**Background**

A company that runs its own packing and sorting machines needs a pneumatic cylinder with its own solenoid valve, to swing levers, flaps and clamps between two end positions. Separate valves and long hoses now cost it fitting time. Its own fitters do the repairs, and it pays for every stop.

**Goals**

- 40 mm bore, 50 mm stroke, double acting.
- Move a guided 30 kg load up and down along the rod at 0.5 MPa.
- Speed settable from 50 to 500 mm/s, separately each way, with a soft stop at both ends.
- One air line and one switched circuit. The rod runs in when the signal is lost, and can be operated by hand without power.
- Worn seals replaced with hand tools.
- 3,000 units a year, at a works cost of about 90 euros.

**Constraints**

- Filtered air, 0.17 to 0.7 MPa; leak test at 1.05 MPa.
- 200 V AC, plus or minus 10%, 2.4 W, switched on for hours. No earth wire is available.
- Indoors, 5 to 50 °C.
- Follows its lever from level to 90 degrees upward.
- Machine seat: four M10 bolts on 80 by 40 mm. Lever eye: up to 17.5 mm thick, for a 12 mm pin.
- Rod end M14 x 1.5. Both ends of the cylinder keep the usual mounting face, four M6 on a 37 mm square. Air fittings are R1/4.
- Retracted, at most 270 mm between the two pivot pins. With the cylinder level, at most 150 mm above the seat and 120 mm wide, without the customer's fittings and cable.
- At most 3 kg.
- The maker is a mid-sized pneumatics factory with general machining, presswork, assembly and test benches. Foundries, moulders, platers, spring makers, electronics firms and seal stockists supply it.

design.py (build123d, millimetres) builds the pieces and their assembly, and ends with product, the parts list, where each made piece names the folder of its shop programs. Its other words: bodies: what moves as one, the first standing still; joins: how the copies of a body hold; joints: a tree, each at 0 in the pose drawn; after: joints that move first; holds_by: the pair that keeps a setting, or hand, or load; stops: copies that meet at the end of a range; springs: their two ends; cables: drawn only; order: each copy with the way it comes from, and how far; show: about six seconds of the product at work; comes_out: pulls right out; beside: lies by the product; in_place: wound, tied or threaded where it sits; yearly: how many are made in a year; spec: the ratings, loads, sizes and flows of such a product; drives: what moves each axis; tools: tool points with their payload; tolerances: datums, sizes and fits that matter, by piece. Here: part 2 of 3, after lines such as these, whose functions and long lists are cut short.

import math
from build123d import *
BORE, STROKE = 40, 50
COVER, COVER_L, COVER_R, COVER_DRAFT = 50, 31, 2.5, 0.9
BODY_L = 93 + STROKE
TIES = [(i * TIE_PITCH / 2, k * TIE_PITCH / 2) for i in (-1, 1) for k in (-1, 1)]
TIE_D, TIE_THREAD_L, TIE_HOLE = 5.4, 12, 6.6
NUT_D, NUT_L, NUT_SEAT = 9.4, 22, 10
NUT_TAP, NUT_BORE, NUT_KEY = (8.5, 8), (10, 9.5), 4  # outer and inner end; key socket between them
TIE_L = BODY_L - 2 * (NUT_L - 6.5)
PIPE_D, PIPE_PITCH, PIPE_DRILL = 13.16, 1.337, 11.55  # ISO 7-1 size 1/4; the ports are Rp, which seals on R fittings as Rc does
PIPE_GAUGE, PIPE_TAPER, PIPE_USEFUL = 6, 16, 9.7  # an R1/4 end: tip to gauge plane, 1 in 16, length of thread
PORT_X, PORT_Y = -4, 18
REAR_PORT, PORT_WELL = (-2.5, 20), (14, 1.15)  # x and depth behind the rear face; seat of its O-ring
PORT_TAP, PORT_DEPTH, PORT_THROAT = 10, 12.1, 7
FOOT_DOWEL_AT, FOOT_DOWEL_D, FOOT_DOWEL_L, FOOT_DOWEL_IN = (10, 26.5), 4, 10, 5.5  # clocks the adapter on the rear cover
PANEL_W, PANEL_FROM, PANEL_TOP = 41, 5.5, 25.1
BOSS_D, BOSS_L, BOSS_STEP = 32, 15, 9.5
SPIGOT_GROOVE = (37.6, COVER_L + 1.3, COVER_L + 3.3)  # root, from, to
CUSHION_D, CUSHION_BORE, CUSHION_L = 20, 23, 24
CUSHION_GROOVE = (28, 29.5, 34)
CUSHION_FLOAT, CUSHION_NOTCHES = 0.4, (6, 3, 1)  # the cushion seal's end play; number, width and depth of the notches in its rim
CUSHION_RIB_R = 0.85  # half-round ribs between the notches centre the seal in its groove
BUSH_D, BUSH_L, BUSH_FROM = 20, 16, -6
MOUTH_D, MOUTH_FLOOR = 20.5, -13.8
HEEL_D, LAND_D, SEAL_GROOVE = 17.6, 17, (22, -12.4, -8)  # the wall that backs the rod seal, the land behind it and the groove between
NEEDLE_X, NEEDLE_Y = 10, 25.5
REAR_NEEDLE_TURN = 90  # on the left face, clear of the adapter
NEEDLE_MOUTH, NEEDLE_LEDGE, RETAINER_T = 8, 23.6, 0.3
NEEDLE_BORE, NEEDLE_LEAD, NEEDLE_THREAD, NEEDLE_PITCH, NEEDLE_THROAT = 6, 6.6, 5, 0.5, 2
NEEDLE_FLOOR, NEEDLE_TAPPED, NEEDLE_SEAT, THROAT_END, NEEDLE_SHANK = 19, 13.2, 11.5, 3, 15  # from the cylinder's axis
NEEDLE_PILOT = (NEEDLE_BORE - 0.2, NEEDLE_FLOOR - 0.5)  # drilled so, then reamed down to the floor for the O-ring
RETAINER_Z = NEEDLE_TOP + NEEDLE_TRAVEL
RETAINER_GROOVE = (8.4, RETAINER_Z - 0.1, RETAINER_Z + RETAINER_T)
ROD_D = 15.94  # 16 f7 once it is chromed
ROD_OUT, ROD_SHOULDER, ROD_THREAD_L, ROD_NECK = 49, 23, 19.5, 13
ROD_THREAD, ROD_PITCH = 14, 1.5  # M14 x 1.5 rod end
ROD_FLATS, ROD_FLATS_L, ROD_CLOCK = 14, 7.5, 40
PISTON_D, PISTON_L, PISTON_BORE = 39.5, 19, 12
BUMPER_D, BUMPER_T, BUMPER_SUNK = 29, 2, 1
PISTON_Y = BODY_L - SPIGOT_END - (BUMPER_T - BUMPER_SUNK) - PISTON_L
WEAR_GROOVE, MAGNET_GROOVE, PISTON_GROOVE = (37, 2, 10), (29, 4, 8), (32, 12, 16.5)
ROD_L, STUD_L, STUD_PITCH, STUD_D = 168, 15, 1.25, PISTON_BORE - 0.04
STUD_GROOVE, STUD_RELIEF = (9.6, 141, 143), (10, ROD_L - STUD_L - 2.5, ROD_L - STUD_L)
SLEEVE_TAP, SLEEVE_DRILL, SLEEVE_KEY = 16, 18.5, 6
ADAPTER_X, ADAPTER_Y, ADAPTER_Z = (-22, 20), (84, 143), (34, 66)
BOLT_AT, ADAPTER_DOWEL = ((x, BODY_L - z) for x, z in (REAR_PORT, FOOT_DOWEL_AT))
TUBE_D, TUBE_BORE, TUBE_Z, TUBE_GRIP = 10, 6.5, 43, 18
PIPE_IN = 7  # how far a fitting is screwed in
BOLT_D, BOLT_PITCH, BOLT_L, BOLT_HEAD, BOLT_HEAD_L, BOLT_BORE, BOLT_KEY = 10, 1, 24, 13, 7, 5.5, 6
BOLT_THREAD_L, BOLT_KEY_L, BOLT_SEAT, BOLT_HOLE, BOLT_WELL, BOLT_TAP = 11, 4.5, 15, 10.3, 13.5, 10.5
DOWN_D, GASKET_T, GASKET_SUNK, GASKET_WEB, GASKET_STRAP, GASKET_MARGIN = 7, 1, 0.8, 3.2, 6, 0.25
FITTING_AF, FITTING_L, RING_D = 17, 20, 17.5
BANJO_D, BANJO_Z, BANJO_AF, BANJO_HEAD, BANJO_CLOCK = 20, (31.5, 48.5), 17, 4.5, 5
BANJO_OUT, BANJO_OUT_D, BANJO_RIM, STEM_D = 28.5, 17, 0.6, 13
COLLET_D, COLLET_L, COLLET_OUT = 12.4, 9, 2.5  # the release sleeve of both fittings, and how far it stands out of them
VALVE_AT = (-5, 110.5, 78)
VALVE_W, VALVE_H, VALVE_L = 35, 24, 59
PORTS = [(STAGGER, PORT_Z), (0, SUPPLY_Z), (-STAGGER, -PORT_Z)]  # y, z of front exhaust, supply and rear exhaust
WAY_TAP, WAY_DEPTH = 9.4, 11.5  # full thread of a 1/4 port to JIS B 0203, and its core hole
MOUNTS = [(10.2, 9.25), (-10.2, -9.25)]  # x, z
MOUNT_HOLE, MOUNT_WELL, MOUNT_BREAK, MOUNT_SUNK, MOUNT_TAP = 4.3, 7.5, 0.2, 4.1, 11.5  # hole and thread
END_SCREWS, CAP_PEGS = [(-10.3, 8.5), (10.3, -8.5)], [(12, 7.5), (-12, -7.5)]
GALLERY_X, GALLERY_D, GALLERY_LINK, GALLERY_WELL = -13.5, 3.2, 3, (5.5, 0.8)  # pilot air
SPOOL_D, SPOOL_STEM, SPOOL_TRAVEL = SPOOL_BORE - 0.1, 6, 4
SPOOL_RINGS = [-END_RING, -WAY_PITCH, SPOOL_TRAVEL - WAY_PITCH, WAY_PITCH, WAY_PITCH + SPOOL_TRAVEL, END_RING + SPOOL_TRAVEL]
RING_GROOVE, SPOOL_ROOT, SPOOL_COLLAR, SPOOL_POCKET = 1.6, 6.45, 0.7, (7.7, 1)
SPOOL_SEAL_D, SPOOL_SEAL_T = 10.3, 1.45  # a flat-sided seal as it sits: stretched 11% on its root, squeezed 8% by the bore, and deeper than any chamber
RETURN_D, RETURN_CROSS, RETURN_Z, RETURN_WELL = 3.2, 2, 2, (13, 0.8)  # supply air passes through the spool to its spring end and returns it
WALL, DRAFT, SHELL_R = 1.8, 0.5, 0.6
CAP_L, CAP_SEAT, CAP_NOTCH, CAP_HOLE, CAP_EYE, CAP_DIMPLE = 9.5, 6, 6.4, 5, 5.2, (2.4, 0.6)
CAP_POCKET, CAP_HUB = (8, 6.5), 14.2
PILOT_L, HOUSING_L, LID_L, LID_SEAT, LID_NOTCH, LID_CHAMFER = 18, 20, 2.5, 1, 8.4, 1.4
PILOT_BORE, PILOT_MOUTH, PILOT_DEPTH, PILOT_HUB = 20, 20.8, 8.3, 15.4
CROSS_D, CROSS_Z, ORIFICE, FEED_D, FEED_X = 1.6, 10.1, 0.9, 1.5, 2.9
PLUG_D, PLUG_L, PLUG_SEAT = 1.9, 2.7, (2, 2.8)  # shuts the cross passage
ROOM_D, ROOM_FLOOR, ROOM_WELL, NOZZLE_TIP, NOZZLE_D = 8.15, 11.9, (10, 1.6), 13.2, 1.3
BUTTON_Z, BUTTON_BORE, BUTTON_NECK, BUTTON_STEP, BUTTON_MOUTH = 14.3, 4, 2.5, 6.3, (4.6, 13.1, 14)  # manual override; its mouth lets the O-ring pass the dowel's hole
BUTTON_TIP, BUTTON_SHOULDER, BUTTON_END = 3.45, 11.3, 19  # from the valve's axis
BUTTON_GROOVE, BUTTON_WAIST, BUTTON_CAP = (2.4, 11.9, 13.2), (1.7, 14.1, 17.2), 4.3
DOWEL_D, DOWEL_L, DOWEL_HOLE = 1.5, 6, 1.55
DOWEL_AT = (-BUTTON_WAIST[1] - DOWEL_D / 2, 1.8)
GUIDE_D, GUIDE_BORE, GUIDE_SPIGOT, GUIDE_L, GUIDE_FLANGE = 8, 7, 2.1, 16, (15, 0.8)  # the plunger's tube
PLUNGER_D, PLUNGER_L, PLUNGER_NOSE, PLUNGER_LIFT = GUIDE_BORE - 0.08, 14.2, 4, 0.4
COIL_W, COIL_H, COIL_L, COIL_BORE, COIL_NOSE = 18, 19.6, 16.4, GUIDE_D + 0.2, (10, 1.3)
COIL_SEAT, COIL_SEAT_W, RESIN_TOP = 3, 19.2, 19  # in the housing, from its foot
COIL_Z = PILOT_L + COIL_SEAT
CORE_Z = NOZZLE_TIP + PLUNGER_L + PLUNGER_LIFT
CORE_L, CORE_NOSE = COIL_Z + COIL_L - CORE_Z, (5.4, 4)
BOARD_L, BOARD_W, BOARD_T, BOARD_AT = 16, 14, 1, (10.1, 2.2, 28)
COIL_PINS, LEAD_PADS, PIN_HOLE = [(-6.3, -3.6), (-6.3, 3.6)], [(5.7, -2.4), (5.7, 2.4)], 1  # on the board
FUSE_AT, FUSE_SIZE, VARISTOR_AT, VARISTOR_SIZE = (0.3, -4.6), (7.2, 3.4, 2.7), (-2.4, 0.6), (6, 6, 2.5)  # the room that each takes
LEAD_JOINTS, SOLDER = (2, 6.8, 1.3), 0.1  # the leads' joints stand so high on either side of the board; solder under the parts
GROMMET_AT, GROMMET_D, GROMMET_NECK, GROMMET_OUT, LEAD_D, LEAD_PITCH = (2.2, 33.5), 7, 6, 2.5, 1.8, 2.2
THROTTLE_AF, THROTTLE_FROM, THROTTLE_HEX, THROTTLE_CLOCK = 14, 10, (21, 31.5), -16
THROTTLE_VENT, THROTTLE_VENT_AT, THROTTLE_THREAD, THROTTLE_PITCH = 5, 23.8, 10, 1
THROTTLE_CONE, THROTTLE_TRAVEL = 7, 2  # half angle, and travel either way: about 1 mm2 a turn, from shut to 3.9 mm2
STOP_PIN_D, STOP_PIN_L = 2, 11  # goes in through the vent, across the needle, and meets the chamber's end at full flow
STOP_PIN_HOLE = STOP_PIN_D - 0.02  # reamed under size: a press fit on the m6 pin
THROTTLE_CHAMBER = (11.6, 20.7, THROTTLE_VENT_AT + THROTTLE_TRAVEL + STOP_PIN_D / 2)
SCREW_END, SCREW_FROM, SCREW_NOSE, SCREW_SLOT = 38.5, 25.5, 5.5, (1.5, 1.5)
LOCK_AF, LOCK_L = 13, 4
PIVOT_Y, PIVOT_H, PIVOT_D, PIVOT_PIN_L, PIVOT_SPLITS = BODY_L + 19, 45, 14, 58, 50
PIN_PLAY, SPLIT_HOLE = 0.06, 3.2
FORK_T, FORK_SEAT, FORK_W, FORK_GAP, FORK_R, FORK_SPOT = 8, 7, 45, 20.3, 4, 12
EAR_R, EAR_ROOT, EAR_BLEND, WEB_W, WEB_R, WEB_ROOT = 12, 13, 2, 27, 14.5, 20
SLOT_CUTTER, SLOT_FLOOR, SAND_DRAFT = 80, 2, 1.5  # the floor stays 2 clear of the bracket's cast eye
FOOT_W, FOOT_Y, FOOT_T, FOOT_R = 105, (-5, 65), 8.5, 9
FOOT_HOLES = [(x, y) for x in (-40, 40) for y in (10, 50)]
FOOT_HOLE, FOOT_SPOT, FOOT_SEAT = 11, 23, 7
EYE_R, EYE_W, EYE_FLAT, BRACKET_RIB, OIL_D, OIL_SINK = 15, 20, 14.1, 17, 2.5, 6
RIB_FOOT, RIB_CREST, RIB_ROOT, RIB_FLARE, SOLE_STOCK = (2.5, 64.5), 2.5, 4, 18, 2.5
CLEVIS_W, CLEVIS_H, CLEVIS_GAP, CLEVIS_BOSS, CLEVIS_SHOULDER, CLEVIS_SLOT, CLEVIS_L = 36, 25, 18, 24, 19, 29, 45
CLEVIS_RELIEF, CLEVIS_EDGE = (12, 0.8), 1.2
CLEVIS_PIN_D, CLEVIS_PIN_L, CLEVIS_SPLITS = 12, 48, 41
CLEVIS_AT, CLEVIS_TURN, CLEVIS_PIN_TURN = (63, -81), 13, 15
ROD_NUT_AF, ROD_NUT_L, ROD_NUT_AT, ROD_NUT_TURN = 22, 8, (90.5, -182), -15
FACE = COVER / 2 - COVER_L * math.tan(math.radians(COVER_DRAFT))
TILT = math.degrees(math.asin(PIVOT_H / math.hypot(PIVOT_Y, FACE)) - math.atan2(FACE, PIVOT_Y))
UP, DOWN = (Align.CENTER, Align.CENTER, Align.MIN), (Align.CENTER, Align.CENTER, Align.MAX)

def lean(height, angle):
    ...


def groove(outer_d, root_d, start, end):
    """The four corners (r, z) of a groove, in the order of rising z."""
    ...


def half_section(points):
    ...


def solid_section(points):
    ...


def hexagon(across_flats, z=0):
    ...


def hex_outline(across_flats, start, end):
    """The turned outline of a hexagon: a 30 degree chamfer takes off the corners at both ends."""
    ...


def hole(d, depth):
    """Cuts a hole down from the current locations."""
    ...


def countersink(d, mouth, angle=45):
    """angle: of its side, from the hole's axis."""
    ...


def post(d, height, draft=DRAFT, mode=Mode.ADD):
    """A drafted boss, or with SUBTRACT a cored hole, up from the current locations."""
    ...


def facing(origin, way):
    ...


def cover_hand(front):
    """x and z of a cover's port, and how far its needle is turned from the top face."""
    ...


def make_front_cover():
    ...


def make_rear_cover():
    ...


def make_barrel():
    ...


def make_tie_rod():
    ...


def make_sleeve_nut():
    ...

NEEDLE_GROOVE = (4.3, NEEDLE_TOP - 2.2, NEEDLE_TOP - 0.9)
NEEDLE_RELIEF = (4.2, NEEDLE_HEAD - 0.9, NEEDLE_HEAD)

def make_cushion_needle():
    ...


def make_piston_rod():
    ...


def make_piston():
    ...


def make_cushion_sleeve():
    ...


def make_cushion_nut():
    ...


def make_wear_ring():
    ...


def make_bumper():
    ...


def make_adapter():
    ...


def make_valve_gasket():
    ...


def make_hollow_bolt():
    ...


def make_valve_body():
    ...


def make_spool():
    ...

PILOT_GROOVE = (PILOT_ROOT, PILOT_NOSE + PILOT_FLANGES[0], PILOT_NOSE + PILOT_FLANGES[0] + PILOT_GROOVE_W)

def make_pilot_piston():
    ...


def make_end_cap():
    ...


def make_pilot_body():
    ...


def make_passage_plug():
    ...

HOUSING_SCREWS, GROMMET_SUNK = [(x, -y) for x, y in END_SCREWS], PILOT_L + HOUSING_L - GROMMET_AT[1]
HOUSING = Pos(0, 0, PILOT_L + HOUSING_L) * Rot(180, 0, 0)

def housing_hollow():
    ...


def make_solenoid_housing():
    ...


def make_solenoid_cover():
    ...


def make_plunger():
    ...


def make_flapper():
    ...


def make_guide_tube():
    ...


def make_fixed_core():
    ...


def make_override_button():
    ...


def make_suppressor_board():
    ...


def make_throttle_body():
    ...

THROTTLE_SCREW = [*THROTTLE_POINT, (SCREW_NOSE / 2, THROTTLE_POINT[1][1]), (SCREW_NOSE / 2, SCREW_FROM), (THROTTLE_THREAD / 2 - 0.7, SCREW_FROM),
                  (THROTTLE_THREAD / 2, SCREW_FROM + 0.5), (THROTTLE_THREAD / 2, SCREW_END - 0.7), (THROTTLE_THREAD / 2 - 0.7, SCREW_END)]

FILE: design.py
def make_throttle_needle():
    with BuildPart() as needle:
        revolve(solid_section(THROTTLE_SCREW), Axis.Z)
        with Locations(facing((0, 0, THROTTLE_VENT_AT), (0, 1, 0))):
            Hole(STOP_PIN_HOLE / 2)
        with Locations((0, 0, SCREW_END)):
            Box(2 * THROTTLE_THREAD, *SCREW_SLOT, align=DOWN, mode=Mode.SUBTRACT)
    return needle.part


def hex_nut(across_flats, length, thread):
    with BuildPart() as nut:
        revolve(solid_section(hex_outline(across_flats, 0, length)), Axis.Z)
        extrude(hexagon(across_flats), length, mode=Mode.INTERSECT)
        Hole(thread / 2)
    return nut.part


def make_lock_nut():
    return hex_nut(LOCK_AF, LOCK_L, THROTTLE_THREAD)


# ---- Mounts
PIVOT_Z = PIVOT_Y - BODY_L


def fork_casting(foot=0):
    """The fork before its slot is cut: plate, ears and the web inside each ear; foot is the stock under the plate."""
    with BuildPart() as fork:
        with BuildSketch(Plane.XY.offset(-foot)):
            RectangleRounded(2 * FACE + 2 * lean(foot, SAND_DRAFT), 2 * FACE + 2 * lean(foot, SAND_DRAFT), FORK_R + lean(foot, SAND_DRAFT))
        extrude(amount=FORK_T + foot, taper=SAND_DRAFT)
        fillet(fork.edges().group_by(Axis.Z)[-1], 1.2)
        for width, radius, root, blend in ((FORK_W, EAR_R, EAR_ROOT, 2), (WEB_W, WEB_R, WEB_ROOT, 1.2)):
            add(ear(width, radius, root, blend))
        fillet(fork.faces().filter_by(Plane.XY).sort_by(Axis.Z)[-1].inner_wires().edges(), EAR_BLEND)
    return fork.part


def ear(width, radius, root, blend):
    reach = math.hypot(root, PIVOT_Z - FORK_T)
    turn = math.acos(radius / reach) - math.atan2(PIVOT_Z - FORK_T, root)
    y, z = radius * math.cos(turn), PIVOT_Z + radius * math.sin(turn)
    low = root + lean(3, math.degrees(turn))
    with BuildPart() as part:
        with BuildSketch(Plane.YZ):
            with BuildLine():
                Polyline((-y, z), (-low, FORK_T - 3), (low, FORK_T - 3), (y, z))
                ThreePointArc((y, z), (0, PIVOT_Z + radius), (-y, z))
            make_face()
        extrude(amount=width, both=True)
        with BuildSketch(Plane.XZ):
            with Locations((0, PIVOT_Z)):
                Trapezoid(width + 2 * lean(PIVOT_Z, SAND_DRAFT), 2 * PIVOT_Z, 90 - SAND_DRAFT)
        extrude(amount=COVER, both=True, mode=Mode.INTERSECT)
        fillet([e for e in part.edges() if abs(e.center().X) > 1 and e.center().Z > FORK_T], blend)
    return part.part


def make_rear_fork():
    with BuildPart() as fork:
        add(fork_casting())
        with Locations(facing((0, 0, SLOT_FLOOR + SLOT_CUTTER / 2), (1, 0, 0))):
            Cylinder(SLOT_CUTTER / 2, FORK_GAP, mode=Mode.SUBTRACT)
        with Locations(facing((0, 0, PIVOT_Z), (1, 0, 0))):
            Hole(PIVOT_D / 2)
        with Locations(*[(x, y, FORK_SEAT) for x, y in TIES]):
            hole(TIE_HOLE, FORK_SEAT)
        with BuildSketch(Plane.XY.offset(FORK_SEAT)):
            with PolarLocations(math.hypot(*TIES[0]) + FORK_SPOT / 2, 4, 45):
                SlotCenterToCenter(FORK_SPOT, FORK_SPOT)
        extrude(amount=2 * PIVOT_Z, mode=Mode.SUBTRACT)
    return fork.part


def bracket_rib(width):
    """The right half of a rib of that width, from the foot up round the eye."""
    rib_r, feet = EYE_R - 0.3, [(RIB_FOOT[1], FOOT_T - 3), (RIB_FOOT[0], FOOT_T - 3)]
    turns = [math.atan2(z - PIVOT_H, y) + side * math.acos(rib_r / math.hypot(y, z - PIVOT_H)) for (y, z), side in zip(feet, (1, -1))]
    back, fore = [(rib_r * math.cos(t), PIVOT_H + rib_r * math.sin(t)) for t in turns]
    with BuildPart() as rib:
        with BuildSketch(Plane.YZ):
            with BuildLine():
                Polyline(back, *feet, fore)
                ThreePointArc(fore, (0, PIVOT_H + rib_r), back)
            make_face()
        extrude(amount=width / 2, dir=(1, 0, 0), taper=2)
        fillet([e for e in rib.edges().group_by(Axis.X)[-1] if e.center().Z > FOOT_T], RIB_CREST)
    return rib.part


def bracket_casting(under, cheek=0):
    """Foot, rib and eye, drafted from the middle plane; the rib widens into the eye. under and cheek are the stock on the sole and on the eye."""
    front, rear = FOOT_Y
    with BuildPart() as flare:
        with Locations(facing((BRACKET_RIB / 2 - RIB_CREST, 0, PIVOT_H), (1, 0, 0))):
            Cone(EYE_R + RIB_FLARE, EYE_R - 1, (EYE_W - BRACKET_RIB) / 2 + RIB_CREST, align=UP)
        add(bracket_rib(EYE_W + 1), mode=Mode.INTERSECT)
    with BuildPart() as bracket:
        with BuildSketch(Plane.YZ):
            with Locations(((front + rear) / 2, (FOOT_T - under) / 2)):
                Rectangle(rear - front, FOOT_T + under)
        extrude(amount=FOOT_W / 2, taper=1)
        fillet(bracket.edges().group_by(Axis.X)[-1].filter_by(lambda e: e.length < 2 * FOOT_T), FOOT_R)
        fillet([e for e in bracket.edges() if e.center().Z > FOOT_T - 1.5 and e.center().X > 1], 1.2)
        add(bracket_rib(BRACKET_RIB))
        fillet([e for e in bracket.edges() if abs(e.center().Z - FOOT_T) < 0.3 and 0.5 < e.center().X < BRACKET_RIB], RIB_ROOT)
        with Locations(facing((0, 0, PIVOT_H), (1, 0, 0))):
            post(2 * EYE_R, EYE_W / 2 + cheek, SAND_DRAFT)
        add(flare.part)
        mirror(about=Plane.YZ)
    return bracket.part


def make_pivot_bracket():
    with BuildPart() as bracket:
        add(bracket_casting(SOLE_STOCK))
        split(bisect_by=Plane.XY)
        split(bisect_by=Plane.XY.offset(PIVOT_H + EYE_FLAT), keep=Keep.BOTTOM)
        with Locations(facing((0, 0, PIVOT_H), (1, 0, 0))):
            Hole(PIVOT_D / 2)
        with Locations((0, 0, PIVOT_H + EYE_FLAT)):
            hole(OIL_D, EYE_FLAT)
            countersink(OIL_D, OIL_SINK)
        with Locations(*[(x, y, FOOT_SEAT) for x, y in FOOT_HOLES]):
            hole(FOOT_HOLE, FOOT_SEAT)
            Cylinder(FOOT_SPOT / 2, FOOT_T, align=UP, mode=Mode.SUBTRACT)
    return bracket.part


def clevis_casting(stock=0):
    """Block and boss, drafted from the middle plane; stock lies on the boss's end."""
    with BuildPart() as clevis:
        with BuildSketch(Plane.XZ):
            with Locations((0, CLEVIS_SHOULDER + CLEVIS_L / 2)):
                Rectangle(CLEVIS_W + 0.4, CLEVIS_L)
        extrude(amount=CLEVIS_H / 2 + 1, both=True, taper=SAND_DRAFT)
        with BuildSketch(Plane.YZ):
            with Locations((0, CLEVIS_L / 2)):
                SlotCenterToCenter(CLEVIS_L, CLEVIS_H, rotation=90)
        extrude(amount=CLEVIS_W, both=True, mode=Mode.INTERSECT)
        fillet([e for e in clevis.edges() if abs(e.center().X) > CLEVIS_GAP / 2 and abs(e.center().Y) > 1 and e.center().Z > CLEVIS_SHOULDER + 1], CLEVIS_EDGE)
        with Locations((0, 0, -stock)):
            Cylinder(CLEVIS_BOSS / 2, CLEVIS_SHOULDER + stock + 1, align=UP)
    return clevis.part


def make_rod_clevis():
    with BuildPart() as clevis:
        add(clevis_casting())
        chamfer(clevis.edges().group_by(Axis.Z)[0], 0.8)
        with Locations((0, 0, CLEVIS_SLOT)):
            Box(CLEVIS_GAP, 2 * CLEVIS_H, CLEVIS_L, align=UP, mode=Mode.SUBTRACT)
            Box(CLEVIS_RELIEF[0], 2 * CLEVIS_H, CLEVIS_RELIEF[1], align=DOWN, mode=Mode.SUBTRACT)
        with Locations(facing((0, 0, CLEVIS_L), (1, 0, 0))):
            Hole(CLEVIS_PIN_D / 2)
        with Locations(Plane.XY.reverse()):
            hole(ROD_THREAD, CLEVIS_SLOT)
            countersink(ROD_THREAD, ROD_THREAD + 1)
    return clevis.part


def pin_outline(d, length):
    r = (d - PIN_PLAY) / 2
    return [(r - 0.6, -length / 2), (r, 0.6 - length / 2), (r, length / 2 - 0.6), (r - 0.6, length / 2)]


def pin(d, length, splits):
    with BuildPart() as part:
        revolve(solid_section(pin_outline(d, length)), Axis.Z)
        with Locations(*[facing((0, 0, k * splits / 2), (0, 1, 0)) for k in (-1, 1)]):
            Hole(SPLIT_HOLE / 2)
    return part.part


def make_pivot_pin():
    return pin(PIVOT_D, PIVOT_PIN_L, PIVOT_SPLITS)


def make_clevis_pin():
    return pin(CLEVIS_PIN_D, CLEVIS_PIN_L, CLEVIS_SPLITS)


# ---- Bought parts
def revolved(points):
    with BuildPart() as part:
        revolve(half_section(points), Axis.Z)
    return part.part


def sleeve(bore, outer, length):
    return revolved([(bore / 2, 0), (outer / 2, 0), (outer / 2, length), (bore / 2, length)])


def dowel(d, length):
    return revolved([(0, 0), (0.4 * d, 0), (d / 2, 0.1 * d), (d / 2, length - 0.1 * d), (0.4 * d, length), (0, length)])


def o_ring(bore, cord):
    with BuildPart() as ring:
        Torus((bore + cord) / 2, cord / 2)
    return ring.part


def screw(d, length, head, key=0):
    """head: its outline (r, z); key: a hexagon socket, or without it a cross recess."""
    top = head[-1][1]
    with BuildPart() as part:
        revolve(solid_section([(0.4 * d, -length), (d / 2, 0.1 * d - length), (d / 2, 0), *head]), Axis.Z)
        if key:
            extrude(hexagon(key, top), -0.6 * top, mode=Mode.SUBTRACT)
        else:
            for turn in (0, 90):
                with BuildSketch(Plane.XZ.rotated((0, 0, turn))):
                    Polygon((-0.6 * d, top), (-0.15 * d, 0.3 * top), (0.15 * d, 0.3 * top), (0.6 * d, top), align=None)
                extrude(amount=0.12 * d, both=True, mode=Mode.SUBTRACT)
    return part.part


PAN_HEAD = [(2.5, 0), (2.5, 0.9), (2.3, 1.45), (1.9, 1.85), (1.4, 2.1)]
BUTTON_HEAD = [(5.25, 0), (5.25, 0.5), (4.75, 1.35), (4, 2.15), (3.1, 2.85), (2.35, 3.3)]
CAP_HEAD = [(3.5, 0), (3.5, 3.6), (3.15, 4)]


def make_rod_seal():
    """A lip seal whose heel lies on the wall of its groove; its neck passes that wall and ends in the wiper."""
    (d, a, b), r, neck, tip = SEAL_GROOVE, ROD_D / 2, HEEL_D / 2 - 0.05, 0.2 - BOSS_L
    return revolved([(r - 0.3, tip), (r + 0.5, tip), (MOUTH_D / 2 - 0.1, MOUTH_FLOOR - 0.4), (MOUTH_D / 2 - 0.1, MOUTH_FLOOR), (neck, MOUTH_FLOOR), (neck, a), (d / 2, a), (d / 2 + 0.3, b - 1), (d / 2 - 0.6, b - 0.3),
                     (d / 2 - 1.5, b - 2.2), (r + 0.7, b - 0.3), (r - 0.4, b - 1), (r + 0.1, a + 1), (r + 0.1, MOUTH_FLOOR)])


def make_spool_seal():
    with BuildPart() as seal:
        with BuildSketch(Plane.XZ) as section:
            with Locations(((SPOOL_ROOT + SPOOL_SEAL_D) / 4, 0)):
                Rectangle((SPOOL_SEAL_D - SPOOL_ROOT) / 2, SPOOL_SEAL_T)
            inner, outer = section.vertices().group_by(Axis.X)
            fillet(outer, 0.7)
            fillet(inner, 0.4)
        revolve(axis=Axis.Z)
    return seal.part


def make_pilot_seal():
    (d, a, b), r = PILOT_GROOVE, PILOT_BORE / 2
    return revolved([(d / 2, a), (r - 0.25, a), (r + 0.2, b - 0.4), (r - 0.2, b - 0.15), (r - 0.8, a + 0.8), (d / 2 + 0.7, a + 0.8), (d / 2 + 0.3, b - 0.15), (d / 2 - 0.15, b - 0.4)])


def make_cushion_seal():
    """A check valve: trapped air seats its heel; incoming air lifts the heel, and passes round the seal and through the notches in its rim."""
    (d, a, b), r, (count, width, depth) = CUSHION_GROOVE, CUSHION_D / 2, CUSHION_NOTCHES
    outer, rim = d / 2 - 0.9, b - CUSHION_FLOAT
    with BuildPart() as seal:
        revolve(half_section([(r + 0.7, a), (outer, a), (outer, rim), (r + 2.2, rim), (r + 1.6, b - 2), (r + 0.5, b - 0.6), (r - 0.5, b - 1.2)]), Axis.Z)
        with Locations((0, 0, rim)), PolarLocations(outer, count):
            Box(width, width, depth, align=DOWN, mode=Mode.SUBTRACT)
        with BuildSketch(Plane.XY.offset(a)), PolarLocations(outer, count, start_angle=180 / count):
            Circle(CUSHION_RIB_R)
        extrude(amount=rim - a)
    return seal.part


def make_piston_seal():
    (d, a, b), r = PISTON_GROOVE, BORE / 2
    return revolved([(d / 2, a + 0.4), (r - 0.4, a + 0.4), (r + 0.5, a + 1.2), (r - 0.3, (a + b) / 2), (r + 0.5, b - 1.2), (r - 0.4, b - 0.4), (d / 2, b - 0.4)])


def make_needle_retainer():
    with BuildPart() as ring:
        Cylinder(RETAINER_GROOVE[0] / 2, RETAINER_T, align=UP)
        Hole(2.2)
        with PolarLocations(NEEDLE_MOUTH / 2, 6):
            Cylinder(0.8, 1, mode=Mode.SUBTRACT)
    return ring.part


def make_split_pin():
    """ISO 1234, 3.2 x 22: half-round wire, its eye at z > 0 and its legs spread beyond the pin."""
    wire, straight, spread = 1.42, 14.6, 12
    with BuildPart() as part:
        with Locations((0, 0, 3)):
            Torus(1.9, 1, rotation=(90, 0, 0))
        with Locations((0, 0, 1.2)):
            Cylinder(wire, straight + 1.2, align=DOWN)
        for side, length in ((1, 8.5), (-1, 7)):
            with BuildSketch(Plane((0, 0, 0.5 - straight), x_dir=(side * math.cos(math.radians(spread)), 0, math.sin(math.radians(spread))), z_dir=(side * math.sin(math.radians(spread)), 0, -math.cos(math.radians(spread))))):
                Circle(wire - 0.03)
                split(bisect_by=Plane.YZ.offset(0.05))
            extrude(amount=length)
    return part.part


def release_ring(face):
    """The collet sleeve and flange of a push-in fitting whose mouth lies at z = face."""
    return revolved([(TUBE_D / 2, face - COLLET_L), (COLLET_D / 2, face - COLLET_L), (COLLET_D / 2, face - 1.5), (RING_D / 2, face - 1.5), (RING_D / 2, face - 0.4), (RING_D / 2 - 0.4, face), (TUBE_D / 2 + 0.4, face), (TUBE_D / 2, face - 0.4)])


def tube_socket(face):
    return [(TUBE_D / 2, face - TUBE_GRIP), (TUBE_D / 2, face - COLLET_L), (COLLET_D / 2, face - COLLET_L), (COLLET_D / 2, face)]


def make_straight_fitting():
    r, end = FITTING_AF / 2, FITTING_L - COLLET_OUT
    with BuildPart() as fitting:
        revolve(solid_section([(PIPE_D / 2 - 1, -PIPE_IN), (PIPE_D / 2, 1 - PIPE_IN), (PIPE_D / 2, 2), *hex_outline(FITTING_AF, 2, 9), (r - 0.2, 12), (r - 0.6, 12.4), (r - 0.6, end - 0.5), (r - 1.1, end)]), Axis.Z)
        extrude(hexagon(FITTING_AF, -PIPE_IN), PIPE_IN + end, mode=Mode.INTERSECT)
        revolve(solid_section([(3.5, -PIPE_IN), (3.5, FITTING_L - TUBE_GRIP), *tube_socket(FITTING_L)]), Axis.Z, mode=Mode.SUBTRACT)
    return fitting.part


BANJO_RINGS = (BANJO_Z[0] + 1.5, BANJO_Z[1] - 1.5)


def make_banjo_stem():
    (low, top), start = BANJO_Z, PANEL_TOP - PIPE_IN
    with BuildPart() as stem:
        revolve(solid_section([(PIPE_D / 2 - 1, start), (PIPE_D / 2, start + 1), (PIPE_D / 2, low - 0.8), (7.2, low - 0.8), (7.2, low), (STEM_D / 2, low), *groove(STEM_D, 11, BANJO_RINGS[0] - 0.8, BANJO_RINGS[0] + 0.8),
                               *groove(STEM_D, 9.5, low + 3, top - 3), *groove(STEM_D, 11, BANJO_RINGS[1] - 0.8, BANJO_RINGS[1] + 0.8), (STEM_D / 2, top), (BANJO_AF * 0.59, top), *hex_outline(BANJO_AF, top, top + BANJO_HEAD)[2:]]), Axis.Z)
        extrude(hexagon(BANJO_AF), top + BANJO_HEAD, mode=Mode.INTERSECT)
        Cylinder(3.25, top - 3, align=UP, mode=Mode.SUBTRACT)
        with Locations(facing((0, 0, TUBE_Z - 2), (0, 1, 0))):
            Hole(2.75)
    return stem.part


def make_banjo_body():
    (low, top), r, end = BANJO_Z, BANJO_OUT_D / 2, BANJO_OUT - COLLET_OUT
    with BuildPart() as body:
        revolve(solid_section([(BANJO_D / 2 - 1.2, low), (BANJO_D / 2, low + 1.8), (BANJO_D / 2, top - 1.8), (BANJO_D / 2 - 1.2, top)]), Axis.Z)
        with Locations(facing((0, 0, TUBE_Z), (0, 1, 0))):
            add(revolved([(0, 0), (5, 0), (5, 6), (r - 0.7, 10.2), (r - 0.7, 14), (r, 14), (r, end - 0.5), (r - 0.5, end), (0, end)]))
            add(revolved([(0, 0), (2.5, 0), (2.5, BANJO_OUT - TUBE_GRIP), *tube_socket(BANJO_OUT), (0, BANJO_OUT)]), mode=Mode.SUBTRACT)
        Cylinder(STEM_D / 2, top, align=UP, mode=Mode.SUBTRACT)
        with Locations((0, 0, top)):
            Cylinder(BANJO_AF * 0.6, BANJO_HEAD + 1, align=UP, mode=Mode.SUBTRACT)
    return body.part


def on_board(along, across):
    """y and z, from the valve body's front face, of a point on the suppressor board."""
    return BOARD_AT[1] - across, BOARD_AT[2] + along


BOARD = Plane(BOARD_AT, x_dir=(0, 0, 1), z_dir=(1, 0, 0)).location


def make_coil():
    with BuildPart() as coil:
        with BuildSketch(Plane.XY.offset(COIL_Z)):
            RectangleRounded(COIL_W, COIL_H, 7)
        extrude(amount=COIL_L)
        with Locations((0, 0, COIL_Z)):
            Cylinder(COIL_NOSE[0] / 2, COIL_NOSE[1], align=DOWN)
        with Locations((BOARD_AT[0] - 3.5, BOARD_AT[1], COIL_Z)):
            Box(7, 10, 2.2, align=UP)
        with Locations(*[facing((BOARD_AT[0], *on_board(*p)), (1, 0, 0)) for p in COIL_PINS]):
            Cylinder(PIN_HOLE / 2 - 0.1, BOARD_T + 1, align=UP)
        Cylinder(COIL_BORE / 2, COIL_Z + COIL_L, align=UP, mode=Mode.SUBTRACT)
    return coil.part


GROMMET_FACE, GROMMET_BACK = VALVE_W / 2 - lean(GROMMET_SUNK - GROMMET_D / 2, DRAFT), VALVE_W / 2 - WALL - lean(GROMMET_SUNK + GROMMET_D / 2, DRAFT)
GROMMET = [(GROMMET_NECK / 2, GROMMET_BACK - 0.8), (GROMMET_D / 2, GROMMET_BACK - 0.3), *groove(GROMMET_D, GROMMET_NECK, GROMMET_BACK, GROMMET_FACE),
           (GROMMET_D / 2, GROMMET_FACE + GROMMET_OUT - 0.5), (GROMMET_D / 2 - 0.5, GROMMET_FACE + GROMMET_OUT)]
LEAD_RUNS = [(Vector(BOARD_AT[0] + BOARD_T, *on_board(*pad)), Vector(GROMMET[0][1], GROMMET_AT[0] + side * LEAD_PITCH / 2, GROMMET_AT[1])) for pad, side in zip(LEAD_PADS, (1, -1))]


def make_grommet():
    with BuildPart() as grommet:
        revolve(solid_section(GROMMET), Axis.Z)
        with GridLocations(0, LEAD_PITCH, 1, 2):
            Hole(LEAD_D / 2 - 0.1)  # grips each lead, and keeps the resin in
    return grommet.part


def make_potting():
    """The resin as it sets in the housing: round the coil, over the board and its parts, and along the leads as far as the grommet."""
    coil = make_coil()
    with BuildPart() as resin:
        add(housing_hollow().moved(HOUSING))
        split(bisect_by=Plane.XY.offset(PILOT_L + RESIN_TOP), keep=Keep.BOTTOM)
        add(coil, mode=Mode.SUBTRACT)
        Cylinder(COIL_BORE / 2, COIL_Z + COIL_L, align=UP, mode=Mode.SUBTRACT)
        with Locations(BOARD):
            Box(BOARD_L, BOARD_W, BOARD_T, align=UP, mode=Mode.SUBTRACT)
            for place, size in ((FUSE_AT, FUSE_SIZE), (VARISTOR_AT, VARISTOR_SIZE)):
                with Locations((*place, BOARD_T)):
                    Box(*size[:2], size[2] + SOLDER, align=UP, mode=Mode.SUBTRACT)
            with Locations((LEAD_PADS[0][0], 0, BOARD_T / 2)):
                Box(*LEAD_JOINTS[:2], 2 * LEAD_JOINTS[2] + BOARD_T, mode=Mode.SUBTRACT)
        with Locations(facing((0, *GROMMET_AT), (1, 0, 0))):
            add(revolved([(0, GROMMET[0][1]), *GROMMET[:2], (GROMMET_D / 2, VALVE_W), (0, VALVE_W)]), mode=Mode.SUBTRACT)
        for pad, grommet in LEAD_RUNS:
            with Locations(facing((pad + grommet) / 2, grommet - pad)):
                Cylinder(LEAD_D / 2 + 0.05, (grommet - pad).length + 0.8, mode=Mode.SUBTRACT)
    return resin.part


# ---- Places
FORWARD, REARWARD = Rot(90, 0, 0), Rot(90, 0, 0) * Rot(0, 180, 0)
RIGHT, LEFT = Rot(0, 90, 0), Rot(0, -90, 0)
CYLINDER = Pos(0, 0, PIVOT_H) * Rot(TILT, 0, 0) * Pos(0, -PIVOT_Y, 0)
FRONT, REAR = CYLINDER * REARWARD, CYLINDER * Pos(0, BODY_L, 0) * FORWARD
PISTON = FRONT * Pos(0, 0, PISTON_Y)
NEEDLES = [end * Rot(0, 0, turn) * Pos(-NEEDLE_X, 0, NEEDLE_Y) * Rot(-90, 0, 0) for end, turn in ((FRONT, 0), (REAR, REAR_NEEDLE_TURN))]
REAR_SEAT = CYLINDER * Pos(*BOLT_AT, PANEL_TOP)
BANJO = CYLINDER * Pos(PORT_X, PORT_Y, 0)
FITTING = CYLINDER * Pos(PORT_X, ADAPTER_Y[0], TUBE_Z) * FORWARD
TUBE_L = ADAPTER_Y[0] - FITTING_L - PORT_Y - BANJO_OUT + 2 * TUBE_GRIP
VALVE = CYLINDER * Pos(*VALVE_AT) * FORWARD
PILOT, CAP = VALVE * Pos(0, 0, VALVE_L / 2), VALVE * Pos(0, 0, -VALVE_L / 2) * Rot(0, 180, 0)
OVERRIDE = PILOT * Pos(0, 0, BUTTON_Z) * LEFT
THROTTLES = [VALVE * Pos(0, y, z) * RIGHT * Rot(0, 0, 90 + THROTTLE_CLOCK) for y, z in PORTS[::2]]
FORK = CYLINDER * Pos(0, BODY_L, 0) * REARWARD
PIVOT_PIN = FORK * Pos(0, 0, PIVOT_Z) * RIGHT
CLEVIS = Pos(*CLEVIS_AT, CLEVIS_H / 2) * Rot(0, 0, CLEVIS_TURN) * FORWARD
CLEVIS_PIN = CLEVIS * Pos(0, 0, CLEVIS_L) * RIGHT * Rot(0, 0, 180 - CLEVIS_PIN_TURN)
SPLITS = [place * Pos(0, d / 2, k * apart / 2) * Rot(-90, 0, 0) * Rot(0, 0, turn) for place, d, apart, turn in ((PIVOT_PIN, PIVOT_D, PIVOT_SPLITS, 20), (CLEVIS_PIN, CLEVIS_PIN_D, CLEVIS_SPLITS, 10)) for k in (-1, 1)]
RETURN_SPRING = dict(wire=0.7, outer=7.4, active_coils=6, free_length=19.5, fitted_length=CAP_POCKET[1] + SPOOL_TRAVEL + SPOOL_POCKET[1])  # 9 to 14 N
PLUNGER_SPRING = dict(wire=0.4, outer=6.4, active_coils=2.5, free_length=7.2, fitted_length=PLUNGER_LIFT + CORE_NOSE[1])
BUTTON_SPRING = dict(wire=0.4, outer=3.6, active_coils=5, free_length=7.5, fitted_length=BUTTON_SHOULDER - BUTTON_STEP)


def spring(sizes):
    return sleeve(sizes["outer"] - 2 * sizes["wire"], sizes["outer"], sizes["fitted_length"])


def make_return_spring():
    return spring(RETURN_SPRING)


def make_plunger_spring():
    return spring(PLUNGER_SPRING)


def make_button_spring():
    return spring(BUTTON_SPRING)


def middle(a_groove):
    return Pos(0, 0, (a_groove[1] + a_groove[2]) / 2)

if __name__ == "__main__":
    tie_rod, sleeve_nut, needle, retainer = make_tie_rod(), make_sleeve_nut(), make_cushion_needle(), make_needle_retainer()
    bumper, spool_seal, split_pin, cushion_seal = make_bumper(), make_spool_seal(), make_split_pin(), make_cushion_seal()
    throttle_body, throttle_needle, lock_nut = make_throttle_body(), make_throttle_needle(), make_lock_nut()
    barrel_ring, needle_ring, banjo_ring = o_ring(37.5, 1.5), o_ring(4, 1), o_ring(11, 1.2)
    fork_screw, valve_screw = screw(6, 14, BUTTON_HEAD, 4), screw(4, 30, CAP_HEAD, 3)
    cap_screw, solenoid_screw = screw(2.5, 12, PAN_HEAD), screw(2.5, 45, PAN_HEAD)
    stop_pin = dowel(STOP_PIN_D, STOP_PIN_L)
    assembly = Compound(children=[
        Pos(0, 0, 0) * make_pivot_bracket(),  # Pivot bracket-1
        FORK * make_rear_fork(),  # Rear fork-1
        *[FORK * Pos(x, y, FORK_SEAT) * fork_screw for x, y in TIES],  # Fork screw
        PIVOT_PIN * make_pivot_pin(),  # Pivot pin-1
        *[place * split_pin for place in SPLITS],  # Split pin
        FRONT * make_front_cover(),  # Front cover-1
        REAR * make_rear_cover(),  # Rear cover-1
        FRONT * Pos(0, 0, COVER_L) * make_barrel(),  # Barrel-1
        *[FRONT * Pos(x, y, (BODY_L - TIE_L) / 2) * tie_rod for x, y in TIES],  # Tie rod
        *[end * Pos(x, y, 0) * sleeve_nut for end in (FRONT, REAR) for x, y in TIES],  # Sleeve nut
        *[end * middle(SPIGOT_GROOVE) * barrel_ring for end in (FRONT, REAR)],  # Barrel O-ring
        *[end * cushion_seal for end in (FRONT, REAR)],  # Cushion seal
        FRONT * make_rod_seal(),  # Rod seal-1
        FRONT * Pos(0, 0, BUSH_FROM) * sleeve(16.03, BUSH_D + 0.04, BUSH_L),  # Rod bush-1
        *[place * needle for place in NEEDLES],  # Cushion needle
        *[place * middle(NEEDLE_GROOVE) * needle_ring for place in NEEDLES],  # Needle O-ring
        *[place * Pos(0, 0, RETAINER_Z) * retainer for place in NEEDLES],  # Needle retainer
        FRONT * Pos(0, 0, -ROD_OUT) * Rot(0, 0, ROD_CLOCK) * make_piston_rod(),  # Piston rod-1
        PISTON * make_piston(),  # Piston-1
        PISTON * Pos(0, 0, BUMPER_SUNK) * Rot(180, 0, 0) * make_cushion_sleeve(),  # Cushion sleeve-1
        PISTON * Pos(0, 0, PISTON_L - BUMPER_SUNK) * make_cushion_nut(),  # Cushion nut-1
        *[PISTON * Pos(0, 0, z) * bumper for z in (BUMPER_SUNK - BUMPER_T, PISTON_L - BUMPER_SUNK)],  # Bumper
        PISTON * make_piston_seal(),  # Piston seal-1
        PISTON * Pos(0, 0, MAGNET_GROOVE[1] + 0.05) * sleeve(MAGNET_GROOVE[0], WEAR_GROOVE[0] - 0.3, 3.9),  # Magnet ring-1
        PISTON * Pos(0, 0, WEAR_GROOVE[1] + 0.1) * Rot(0, 0, 90) * make_wear_ring(),  # Wear ring-1
        FRONT * Pos(0, 0, -ROD_OUT) * middle(STUD_GROOVE) * o_ring(9.5, 1.5),  # Piston O-ring-1
        REAR_SEAT * Pos(0, 0, -PORT_WELL[1] / 2) * o_ring(11, 1.5),  # Adapter O-ring-1
        REAR_SEAT * Pos(0, 0, BOLT_SEAT) * make_hollow_bolt(),  # Hollow bolt-1
        CYLINDER * Pos(*ADAPTER_DOWEL, PANEL_TOP - FOOT_DOWEL_IN) * dowel(FOOT_DOWEL_D, FOOT_DOWEL_L),  # Adapter dowel-1
        CYLINDER * make_adapter(),  # Adapter-1
        CYLINDER * Pos(0, 0, ADAPTER_Z[1] - GASKET_SUNK) * make_valve_gasket(),  # Valve gasket-1
        FITTING * make_straight_fitting(),  # Straight fitting-1
        FITTING * release_ring(FITTING_L),  # Fitting release ring-1
        FITTING * Pos(0, 0, FITTING_L - TUBE_GRIP) * sleeve(TUBE_BORE, TUBE_D, TUBE_L),  # Air tube-1
        BANJO * make_banjo_body(),  # Banjo body-1
        BANJO * Rot(0, 0, BANJO_CLOCK + 30) * make_banjo_stem(),  # Banjo stem-1
        *[BANJO * Pos(0, 0, z) * banjo_ring for z in BANJO_RINGS],  # Banjo O-ring
        BANJO * Pos(0, 0, TUBE_Z) * REARWARD * release_ring(BANJO_OUT),  # Banjo release ring-1
        BANJO * Pos(0, BANJO_OUT - COLLET_OUT, TUBE_Z) * REARWARD * sleeve(COLLET_D, BANJO_OUT_D, BANJO_RIM),  # Banjo guide ring-1
        VALVE * make_valve_body(),  # Valve body-1
        *[VALVE * Pos(x, VALVE_H / 2 - MOUNT_SUNK, z) * Rot(-90, 0, 0) * valve_screw for x, z in MOUNTS],  # Valve screw
        VALVE * make_spool(),  # Spool-1
        *[VALVE * Pos(0, 0, z) * spool_seal for z in SPOOL_RINGS],  # Spool seal
        VALVE * Pos(0, 0, -VALVE_L / 2 - CAP_POCKET[1]) * make_return_spring(),  # Return spring-1
        CAP * Pos(0, 0, -RETURN_WELL[1] / 2) * o_ring(11, 1),  # Cap O-ring-1
        CAP * make_end_cap(),  # End cap-1
        *[CAP * Pos(x, y, CAP_SEAT) * cap_screw for x, y in END_SCREWS],  # Cap screw
        PILOT * make_pilot_body(),  # Pilot body-1
        PILOT * make_pilot_piston(),  # Pilot piston-1
        PILOT * make_pilot_seal(),  # Pilot seal-1
        PILOT * Pos(GALLERY_X, 0, -GALLERY_WELL[1] / 2) * o_ring(3.5, 1),  # Gallery O-ring-1
        PILOT * Pos(PLUG_SEAT[1] - VALVE_W / 2, 0, CROSS_Z) * LEFT * make_passage_plug(),  # Passage plug-1
        OVERRIDE * make_override_button(),  # Override button-1
        OVERRIDE * middle(BUTTON_GROOVE) * o_ring(2.2, 1),  # Button O-ring-1
        OVERRIDE * Pos(0, 0, BUTTON_STEP) * make_button_spring(),  # Button spring-1
        PILOT * Pos(*DOWEL_AT, PILOT_L - DOWEL_L) * dowel(DOWEL_D, DOWEL_L),  # Button dowel-1
        PILOT * Pos(0, 0, NOZZLE_TIP) * make_plunger(),  # Plunger-1
        PILOT * Pos(0, 0, NOZZLE_TIP) * make_flapper(),  # Flapper-1
        PILOT * Pos(0, 0, NOZZLE_TIP + PLUNGER_L) * make_plunger_spring(),  # Plunger spring-1
        PILOT * make_coil(),  # Solenoid coil-1
        PILOT * Pos(0, 0, PILOT_L) * make_guide_tube(),  # Guide tube-1
        PILOT * Pos(0, 0, PILOT_L - ROOM_WELL[1] + 0.65) * o_ring(8, 1.2),  # Tube O-ring-1
        PILOT * Pos(0, 0, PILOT_L + GUIDE_FLANGE[1]) * sleeve(8.4, 16, 0.5),  # Wave washer-1
        PILOT * Pos(0, 0, CORE_Z) * make_fixed_core(),  # Fixed core-1
        PILOT * BOARD * make_suppressor_board(),  # Suppressor board-1
        PILOT * HOUSING * make_solenoid_housing(),  # Solenoid housing-1
        PILOT * make_potting(),  # Potting-1
        PILOT * Pos(0, *GROMMET_AT) * RIGHT * make_grommet(),  # Grommet-1
        PILOT * Pos(0, 0, PILOT_L + HOUSING_L) * make_solenoid_cover(),  # Solenoid cover-1
        *[PILOT * Pos(x, y, PILOT_L + HOUSING_L + LID_SEAT) * solenoid_screw for x, y in END_SCREWS],  # Solenoid screw
        *[place * throttle_body for place in THROTTLES],  # Throttle body
        *[place * throttle_needle for place in THROTTLES],  # Throttle needle
        *[place * Pos(0, STOP_PIN_L / 2, THROTTLE_VENT_AT) * FORWARD * stop_pin for place in THROTTLES],  # Stop pin
        *[place * Pos(0, 0, THROTTLE_HEX[1]) * lock_nut for place in THROTTLES],  # Lock nut
        CLEVIS * make_rod_clevis(),  # Rod clevis-1
        CLEVIS_PIN * make_clevis_pin(),  # Clevis pin-1
        Pos(*ROD_NUT_AT, 0) * Rot(0, 0, ROD_NUT_TURN) * hex_nut(ROD_NUT_AF, ROD_NUT_L, ROD_THREAD),  # Rod nut-1
    ])


def at(place, x=0, y=0, z=0):
    return [round(v, 4) for v in (place * Pos(x, y, z)).position]


def way(place, x=0, y=0, z=1):
    return [round(v, 6) for v in (place * Pos(*Vector(x, y, z).normalized())).position - place.position]


def copies(name, *numbers):
    return [f"{name}-{n}" for n in numbers]


def put(names, direction, travel):
    return {"put": [names] if isinstance(names, str) else names, "from": direction, "travel": travel}


def group(name, first, *steps):
    return {"group": name, "steps": [{"put": [first]}, *steps]}


def thread(male, d, pitch, start, end):
    return {"male": male, "d": d, "pitch": pitch, "from": list(start), "to": list(end)}


def axial(male, d, pitch, start, end):
    return thread(male, d, pitch, (0, 0, start), (0, 0, end))


def made(name, material, finish, *threads, **words):
    return {name: {"folder": name.lower().replace(" ", "_"), "material": material, "finish": finish, **({"threads": list(threads)} if threads else {}), **words}}


def bought(name, what, material=None, finish=None, grams=None, *threads, **words):
    given = {"material": material, "finish": finish, "grams": grams, "threads": list(threads)}
    return {name: {"bought": what, **{k: v for k, v in given.items() if v}, **words}}


def cover_threads(front):
    (x, z, turn), (d, pitch, depth) = cover_hand(front), (PIPE_D, PIPE_PITCH, PORT_TAP) if front else (BOLT_D, BOLT_PITCH, BOLT_TAP)
    needle = [at(Rot(0, 0, turn), -NEEDLE_X, y, NEEDLE_Y) for y in (NEEDLE_PILOT[1], NEEDLE_TAPPED)]
    return [thread(False, d, pitch, (x, PANEL_TOP - (0 if front else PORT_WELL[1]), z), (x, PANEL_TOP - depth, z)), thread(False, NEEDLE_THREAD, NEEDLE_PITCH, *needle)]


def cable(d, finish, route):
    return {"d": d, "finish": finish, "through": [["cylinder", at(PILOT, *point), way(PILOT, *heading)] for point, heading in route]}


def lead(pad, grommet, side):
    """One flying lead: from its pad through resin and grommet, then folded into a hank."""
    route = [(pad, grommet - pad), (grommet, (1, 0, 0)), ((VALVE_W / 2 + GROMMET_OUT, grommet.Y, grommet.Z), (1, 0, 0))]
    route += [((x - 0.6 * side, y + 0.8 * side, z - 0.5 * side), heading) for (x, y, z), heading in HANK]
    return cable(LEAD_D, "white plastic", route)


HANK = [((27, 6, 33), (1, 0.8, 0)), ((38, 14, 34), (1, 0.7, 0.2)), ((49, 23.5, 40), (1, 0.7, 0.6)), ((62, 35, 48), (1, 0.7, 0.7)), ((73, 34, 54), (0.4, -1, 0.2)), ((67, 26, 51), (-1, -0.3, -0.6)),
        ((52, 20.5, 41), (-0.7, -0.7, -0.5)), ((48, 11, 36), (-0.5, -1, -0.3)), ((39, 6, 36), (-1, 0.5, 0.1)), ((40, 15, 39), (0.7, 0.8, 0.3)), ((49.5, 21, 43.5), (1, 0.6, 0.6)), ((70, 32, 57), (1, 0.6, 0.6))]
TWIST_TIE = [((57, 3, 46), (0, 1, 0)), ((54, 15, 45), (-0.5, 1, 0.2)), ((48.5, 21, 46.5), (-0.5, 0.8, 0)), ((47, 27, 41), (0.4, 0.2, -0.9)), ((52.5, 23.5, 35.5), (0.5, -0.8, 0)),
             ((54.5, 17.5, 41), (0.3, -0.2, 0.9)), ((61, 20.5, 44), (1, 0.4, 0)), ((69, 24, 43.5), (1, 0.4, 0))]
AHEAD, BEHIND, ABOVE, STARBOARD, PORTSIDE = (way(CYLINDER, *v) for v in ((0, -1, 0), (0, 1, 0), (0, 0, 1), (1, 0, 0), (-1, 0, 0)))
PIVOT_SWING, THROTTLE_TURN = 129.3, 360 * THROTTLE_TRAVEL / THROTTLE_PITCH
BARS, PUSH = 5, math.pi / 4 * BORE ** 2 / 10  # working pressure; newtons a bar
PLASTIC, BANJO_UNIT, FITTING_UNIT = "PBT-GF30 V0", "push-in banjo fitting R1/4 for 10 mm tube", "straight push-in fitting R1/4 for 10 mm tube"

product = {
    "name": "Pneumatic cylinder 40 x 50 with solenoid valve",
    "yearly": 3000,
    "pieces": {
        **made("Pivot bracket", "cast iron", "#7d7c72 paint"),
        **made("Rear fork", "cast iron", "#4a4b4d paint"),
        **made("Rod clevis", "cast iron", "#5c5a55 paint"),
        **made("Pivot pin", "steel C45", "zinc steel"),
        **made("Clevis pin", "steel C45", "zinc steel"),
        **made("Front cover", "aluminium A380", "#a39e95 metal", *cover_threads(True)),
        **made("Rear cover", "aluminium A380", "#a39e95 metal", *cover_threads(False)),
        **made("Barrel", "aluminium 6063-T6", "aluminium"),
        **made("Tie rod", "cold-heading steel C10C", "zinc steel", axial(True, 6, 1, 0, TIE_THREAD_L), axial(True, 6, 1, TIE_L, TIE_L - TIE_THREAD_L)),
        **made("Sleeve nut", "cold-heading steel C10C", "zinc steel", axial(False, 6, 1, 0, NUT_TAP[0]), axial(False, 6, 1, NUT_L, NUT_L - NUT_TAP[1])),
        **made("Cushion needle", "free-cutting steel 11SMnPb30", "blackened steel", axial(True, NEEDLE_THREAD, NEEDLE_PITCH, NEEDLE_SHANK, NEEDLE_RELIEF[1])),
        **made("Piston rod", "steel C45", "chrome", axial(True, ROD_THREAD, ROD_PITCH, 0, ROD_THREAD_L), axial(True, PISTON_BORE, STUD_PITCH, ROD_L, ROD_L - STUD_L)),
        **made("Piston", "aluminium 6061-T6", "aluminium"),
        **made("Cushion sleeve", "aluminium 6061-T6", "aluminium"),
        **made("Cushion nut", "aluminium 6061-T6", "aluminium", axial(False, PISTON_BORE, STUD_PITCH, 0, SLEEVE_TAP)),
        **made("Wear ring", "acetal (POM)", "white plastic", flexible=True),
        **made("Bumper", "rubber NBR", "black rubber"),
        **made("Adapter", "aluminium 6061-T6", "black anodised"),
        **made("Valve gasket", "rubber NBR", "black rubber"),
        **made("Hollow bolt", "free-cutting steel 11SMnPb30", "zinc steel", axial(True, BOLT_D, BOLT_PITCH, -BOLT_L, BOLT_THREAD_L - BOLT_L)),
        **made("Valve body", "aluminium 6061-T6", "aluminium", *[thread(False, PIPE_D, PIPE_PITCH, (VALVE_W / 2, y, z), (VALVE_W / 2 - WAY_TAP, y, z)) for y, z in PORTS]),
        **made("Spool", "aluminium 6061-T6", "aluminium"),
        **made("Pilot piston", "acetal (POM)", "white plastic"),
        **made("Return spring", "stainless steel 304", "stainless steel"),
        **made("End cap", PLASTIC, "#141516 plastic"),
        **made("Pilot body", PLASTIC, "#141516 plastic"),
        **made("Solenoid housing", PLASTIC, "#141516 plastic"),
        **made("Solenoid cover", PLASTIC, "#141516 plastic"),
        **made("Passage plug", "brass C360", "brass"),
        **made("Plunger", "stainless steel 430", "stainless steel"),
        **made("Flapper", "rubber NBR", "black rubber"),
        **made("Plunger spring", "stainless steel 304", "stainless steel"),
        **made("Guide tube", "stainless steel 304", "stainless steel"),
        **made("Fixed core", "stainless steel 430", "stainless steel"),
        **made("Override button", "brass C360", "brass"),
        **made("Button spring", "stainless steel 304", "stainless steel"),
        **made("Suppressor board", "FR4", "green plastic"),
        **made("Throttle body", "brass C360", "brass", axial(True, PIPE_D, PIPE_PITCH, THROTTLE_FROM, THROTTLE_FROM + PIPE_USEFUL), axial(False, THROTTLE_THREAD, THROTTLE_PITCH, THROTTLE_HEX[1], THROTTLE_CHAMBER[2])),
        **made("Throttle needle", "brass C360", "brass", axial(True, THROTTLE_THREAD, THROTTLE_PITCH, SCREW_FROM, SCREW_END)),
        **made("Lock nut", "brass C360", "brass", axial(False, THROTTLE_THREAD, THROTTLE_PITCH, 0, LOCK_L)),
        **bought("Fork screw", "ISO7380 M6x14", finish="blackened steel"),
        **bought("Valve screw", "ISO4762 M4x30", finish="zinc steel"),
        **bought("Cap screw", "ISO7045 M2.5x12"),
        **bought("Solenoid screw", "long pan head screw M2.5 x 45, cross recess", "cold-heading steel C10C", "nickel", 2, axial(True, 2.5, 0.45, -45, -33)),
        **bought("Button dowel", "ISO2338 1.5x6"),
        **bought("Adapter dowel", "ISO2338 4x10"),
        **bought("Stop pin", "ISO2338 2x11"),
        **bought("Wave washer", "DIN137 M8"),
        **bought("Split pin", "split pin ISO 1234 3.2 x 22", "mild steel S235", "zinc steel", 1.4, set=True),
        **bought("Rod nut", "thin hexagon nut JIS B 1181 M14 x 1.5", "mild steel S235", "zinc steel", 17, axial(False, ROD_THREAD, ROD_PITCH, 0, ROD_NUT_L)),
        **bought("Rod bush", "sintered bronze bush ISO 2795 16 x 20 x 16", "sintered bronze", "bronze", 12),
        **bought("Rod seal", "pneumatic rod seal with wiper 16 x 22, NBR", "rubber NBR", "black rubber", 1.1),
        **bought("Cushion seal", "pneumatic cushion seal 20 x 28, floating, with centring ribs and notched rim, polyurethane", "TPU", "#c9a24a plastic", 1.1),
        **bought("Piston seal", "pneumatic piston seal 40 x 32, NBR", "rubber NBR", "black rubber", 2.1),
        **bought("Spool seal", "pneumatic spool seal, flat-sided, 9.8 x 5.8 x 1.5, NBR 70", "rubber NBR", "black rubber", 0.1),
        **bought("Pilot seal", "pneumatic piston lip seal 20 x 15 x 2, NBR", "rubber NBR", "black rubber", 0.3),
        **bought("Magnet ring", "split ring magnet 37 x 29 x 4, ferrite in rubber", "rubber NBR", "dark grey plastic", 5.5),
        **bought("Needle retainer", "toothed push-in retaining ring for an 8 mm bore, 8.4 over its teeth", "spring steel", "blackened steel", flexible=True),
        **bought("Barrel O-ring", "ORING 37.5x1.5"),
        **bought("Needle O-ring", "ORING 4x1"),
        **bought("Piston O-ring", "ORING 9.5x1.5"),
        **bought("Adapter O-ring", "ORING 11x1.5"),
        **bought("Cap O-ring", "ORING 11x1"),
        **bought("Gallery O-ring", "ORING 3.5x1"),
        **bought("Button O-ring", "ORING 2.2x1"),
        **bought("Tube O-ring", "ORING 8x1.2"),
        **bought("Banjo O-ring", BANJO_UNIT, "rubber NBR", "black rubber"),
        **bought("Banjo body", BANJO_UNIT, "PBT-GF30", "#2b2d35 plastic", 9),
        **bought("Banjo stem", BANJO_UNIT, "brass C360", "nickel", 28, axial(True, PIPE_D, PIPE_PITCH, PANEL_TOP - PIPE_IN, BANJO_Z[0] - 0.8)),
        **bought("Banjo release ring", BANJO_UNIT, "acetal (POM)", "black plastic", 1),
        **bought("Banjo guide ring", BANJO_UNIT, "brass C260", "nickel", 0.5),
        **bought("Straight fitting", FITTING_UNIT, "brass C360", "nickel", 22, axial(True, PIPE_D, PIPE_PITCH, -PIPE_IN, 2)),
        **bought("Fitting release ring", FITTING_UNIT, "acetal (POM)", "black plastic", 1),
        **bought("Air tube", "polyurethane air tube 10 x 6.5", "TPU", "black plastic", 3),
        **bought("Solenoid coil", "encapsulated solenoid coil with yoke and built-in rectifier, 200 V AC 2.4 W", "copper", "black plastic", 24),
        **bought("Potting", "two-part epoxy potting resin, UL 94 V-0, class B", "epoxy", "black plastic", 7),
        **bought("Grommet", "rubber grommet for a 6 mm hole and two leads", "rubber NBR", "black rubber", 0.2),
    },
    "bodies": {
        "frame": ["Pivot bracket-1"],
        "cylinder": [
            "Rear fork-1", "Pivot pin-1", "Front cover-1", "Rear cover-1", "Barrel-1", "Rod seal-1", "Rod bush-1", "Adapter dowel-1", "Adapter O-ring-1", "Hollow bolt-1", "Adapter-1", "Valve gasket-1",
            "Straight fitting-1", "Fitting release ring-1", "Air tube-1", "Banjo body-1", "Banjo stem-1", "Banjo release ring-1", "Banjo guide ring-1", "Valve body-1", "Return spring-1", "Cap O-ring-1", "End cap-1", "Pilot body-1",
            "Gallery O-ring-1", "Passage plug-1", "Button spring-1", "Button dowel-1", "Plunger spring-1", "Solenoid coil-1", "Guide tube-1", "Tube O-ring-1", "Wave washer-1", "Fixed core-1", "Suppressor board-1", "Potting-1",
            "Solenoid housing-1", "Grommet-1", "Solenoid cover-1", *copies("Fork screw", 1, 2, 3, 4), *copies("Tie rod", 1, 2, 3, 4), *copies("Sleeve nut", *range(1, 9)),
            *[c for name in ("Split pin", "Barrel O-ring", "Cushion seal", "Needle retainer", "Banjo O-ring", "Valve screw", "Cap screw", "Solenoid screw", "Throttle body") for c in copies(name, 1, 2)]],
        "clevis pin": ["Clevis pin-1", "Split pin-3", "Split pin-4"],
        "rod": ["Piston rod-1", "Piston-1", "Cushion sleeve-1", "Cushion nut-1", "Bumper-1", "Bumper-2", "Piston seal-1", "Magnet ring-1", "Wear ring-1", "Piston O-ring-1"],
        "spool": ["Spool-1", "Pilot piston-1", "Pilot seal-1", *copies("Spool seal", *range(1, 7))],
        "plunger": ["Plunger-1", "Flapper-1"],
        "button": ["Override button-1", "Button O-ring-1"],
        **{f"cushion needle {n}": [f"Cushion needle-{n}", f"Needle O-ring-{n}"] for n in (1, 2)},
        **{f"throttle needle {n}": [f"Throttle needle-{n}", f"Stop pin-{n}"] for n in (1, 2)},
        **{f"lock nut {n}": [f"Lock nut-{n}"] for n in (1, 2)},
    },
    # Core and guide tube are laser welded all round. Glue is adhesive on the plug, thread lock on the cushion nut, and the potting's bond.
    # Thread lock on sleeve nuts, hollow bolt (15 N m), fork and valve screws, and sealant on the pipe threads, aren't listed
    "joins": [
        ["Rod bush-1", "Front cover-1", "press"], ["Needle retainer-1", "Front cover-1", "snap"], ["Needle retainer-2", "Rear cover-1", "snap"], ["Adapter dowel-1", "Rear cover-1", "press"],
        ["Bumper-1", "Cushion sleeve-1", "press"], ["Bumper-2", "Cushion nut-1", "press"], ["Stop pin-1", "Throttle needle-1", "press"], ["Stop pin-2", "Throttle needle-2", "press"],
        ["Flapper-1", "Plunger-1", "overmould"], ["Fixed core-1", "Guide tube-1", "weld"], ["Suppressor board-1", "Solenoid coil-1", "solder"],
        ["Passage plug-1", "Pilot body-1", "glue"], ["Cushion nut-1", "Piston rod-1", "glue"], *[["Potting-1", part, "glue"] for part in ("Solenoid housing-1", "Solenoid coil-1", "Suppressor board-1")],
    ],
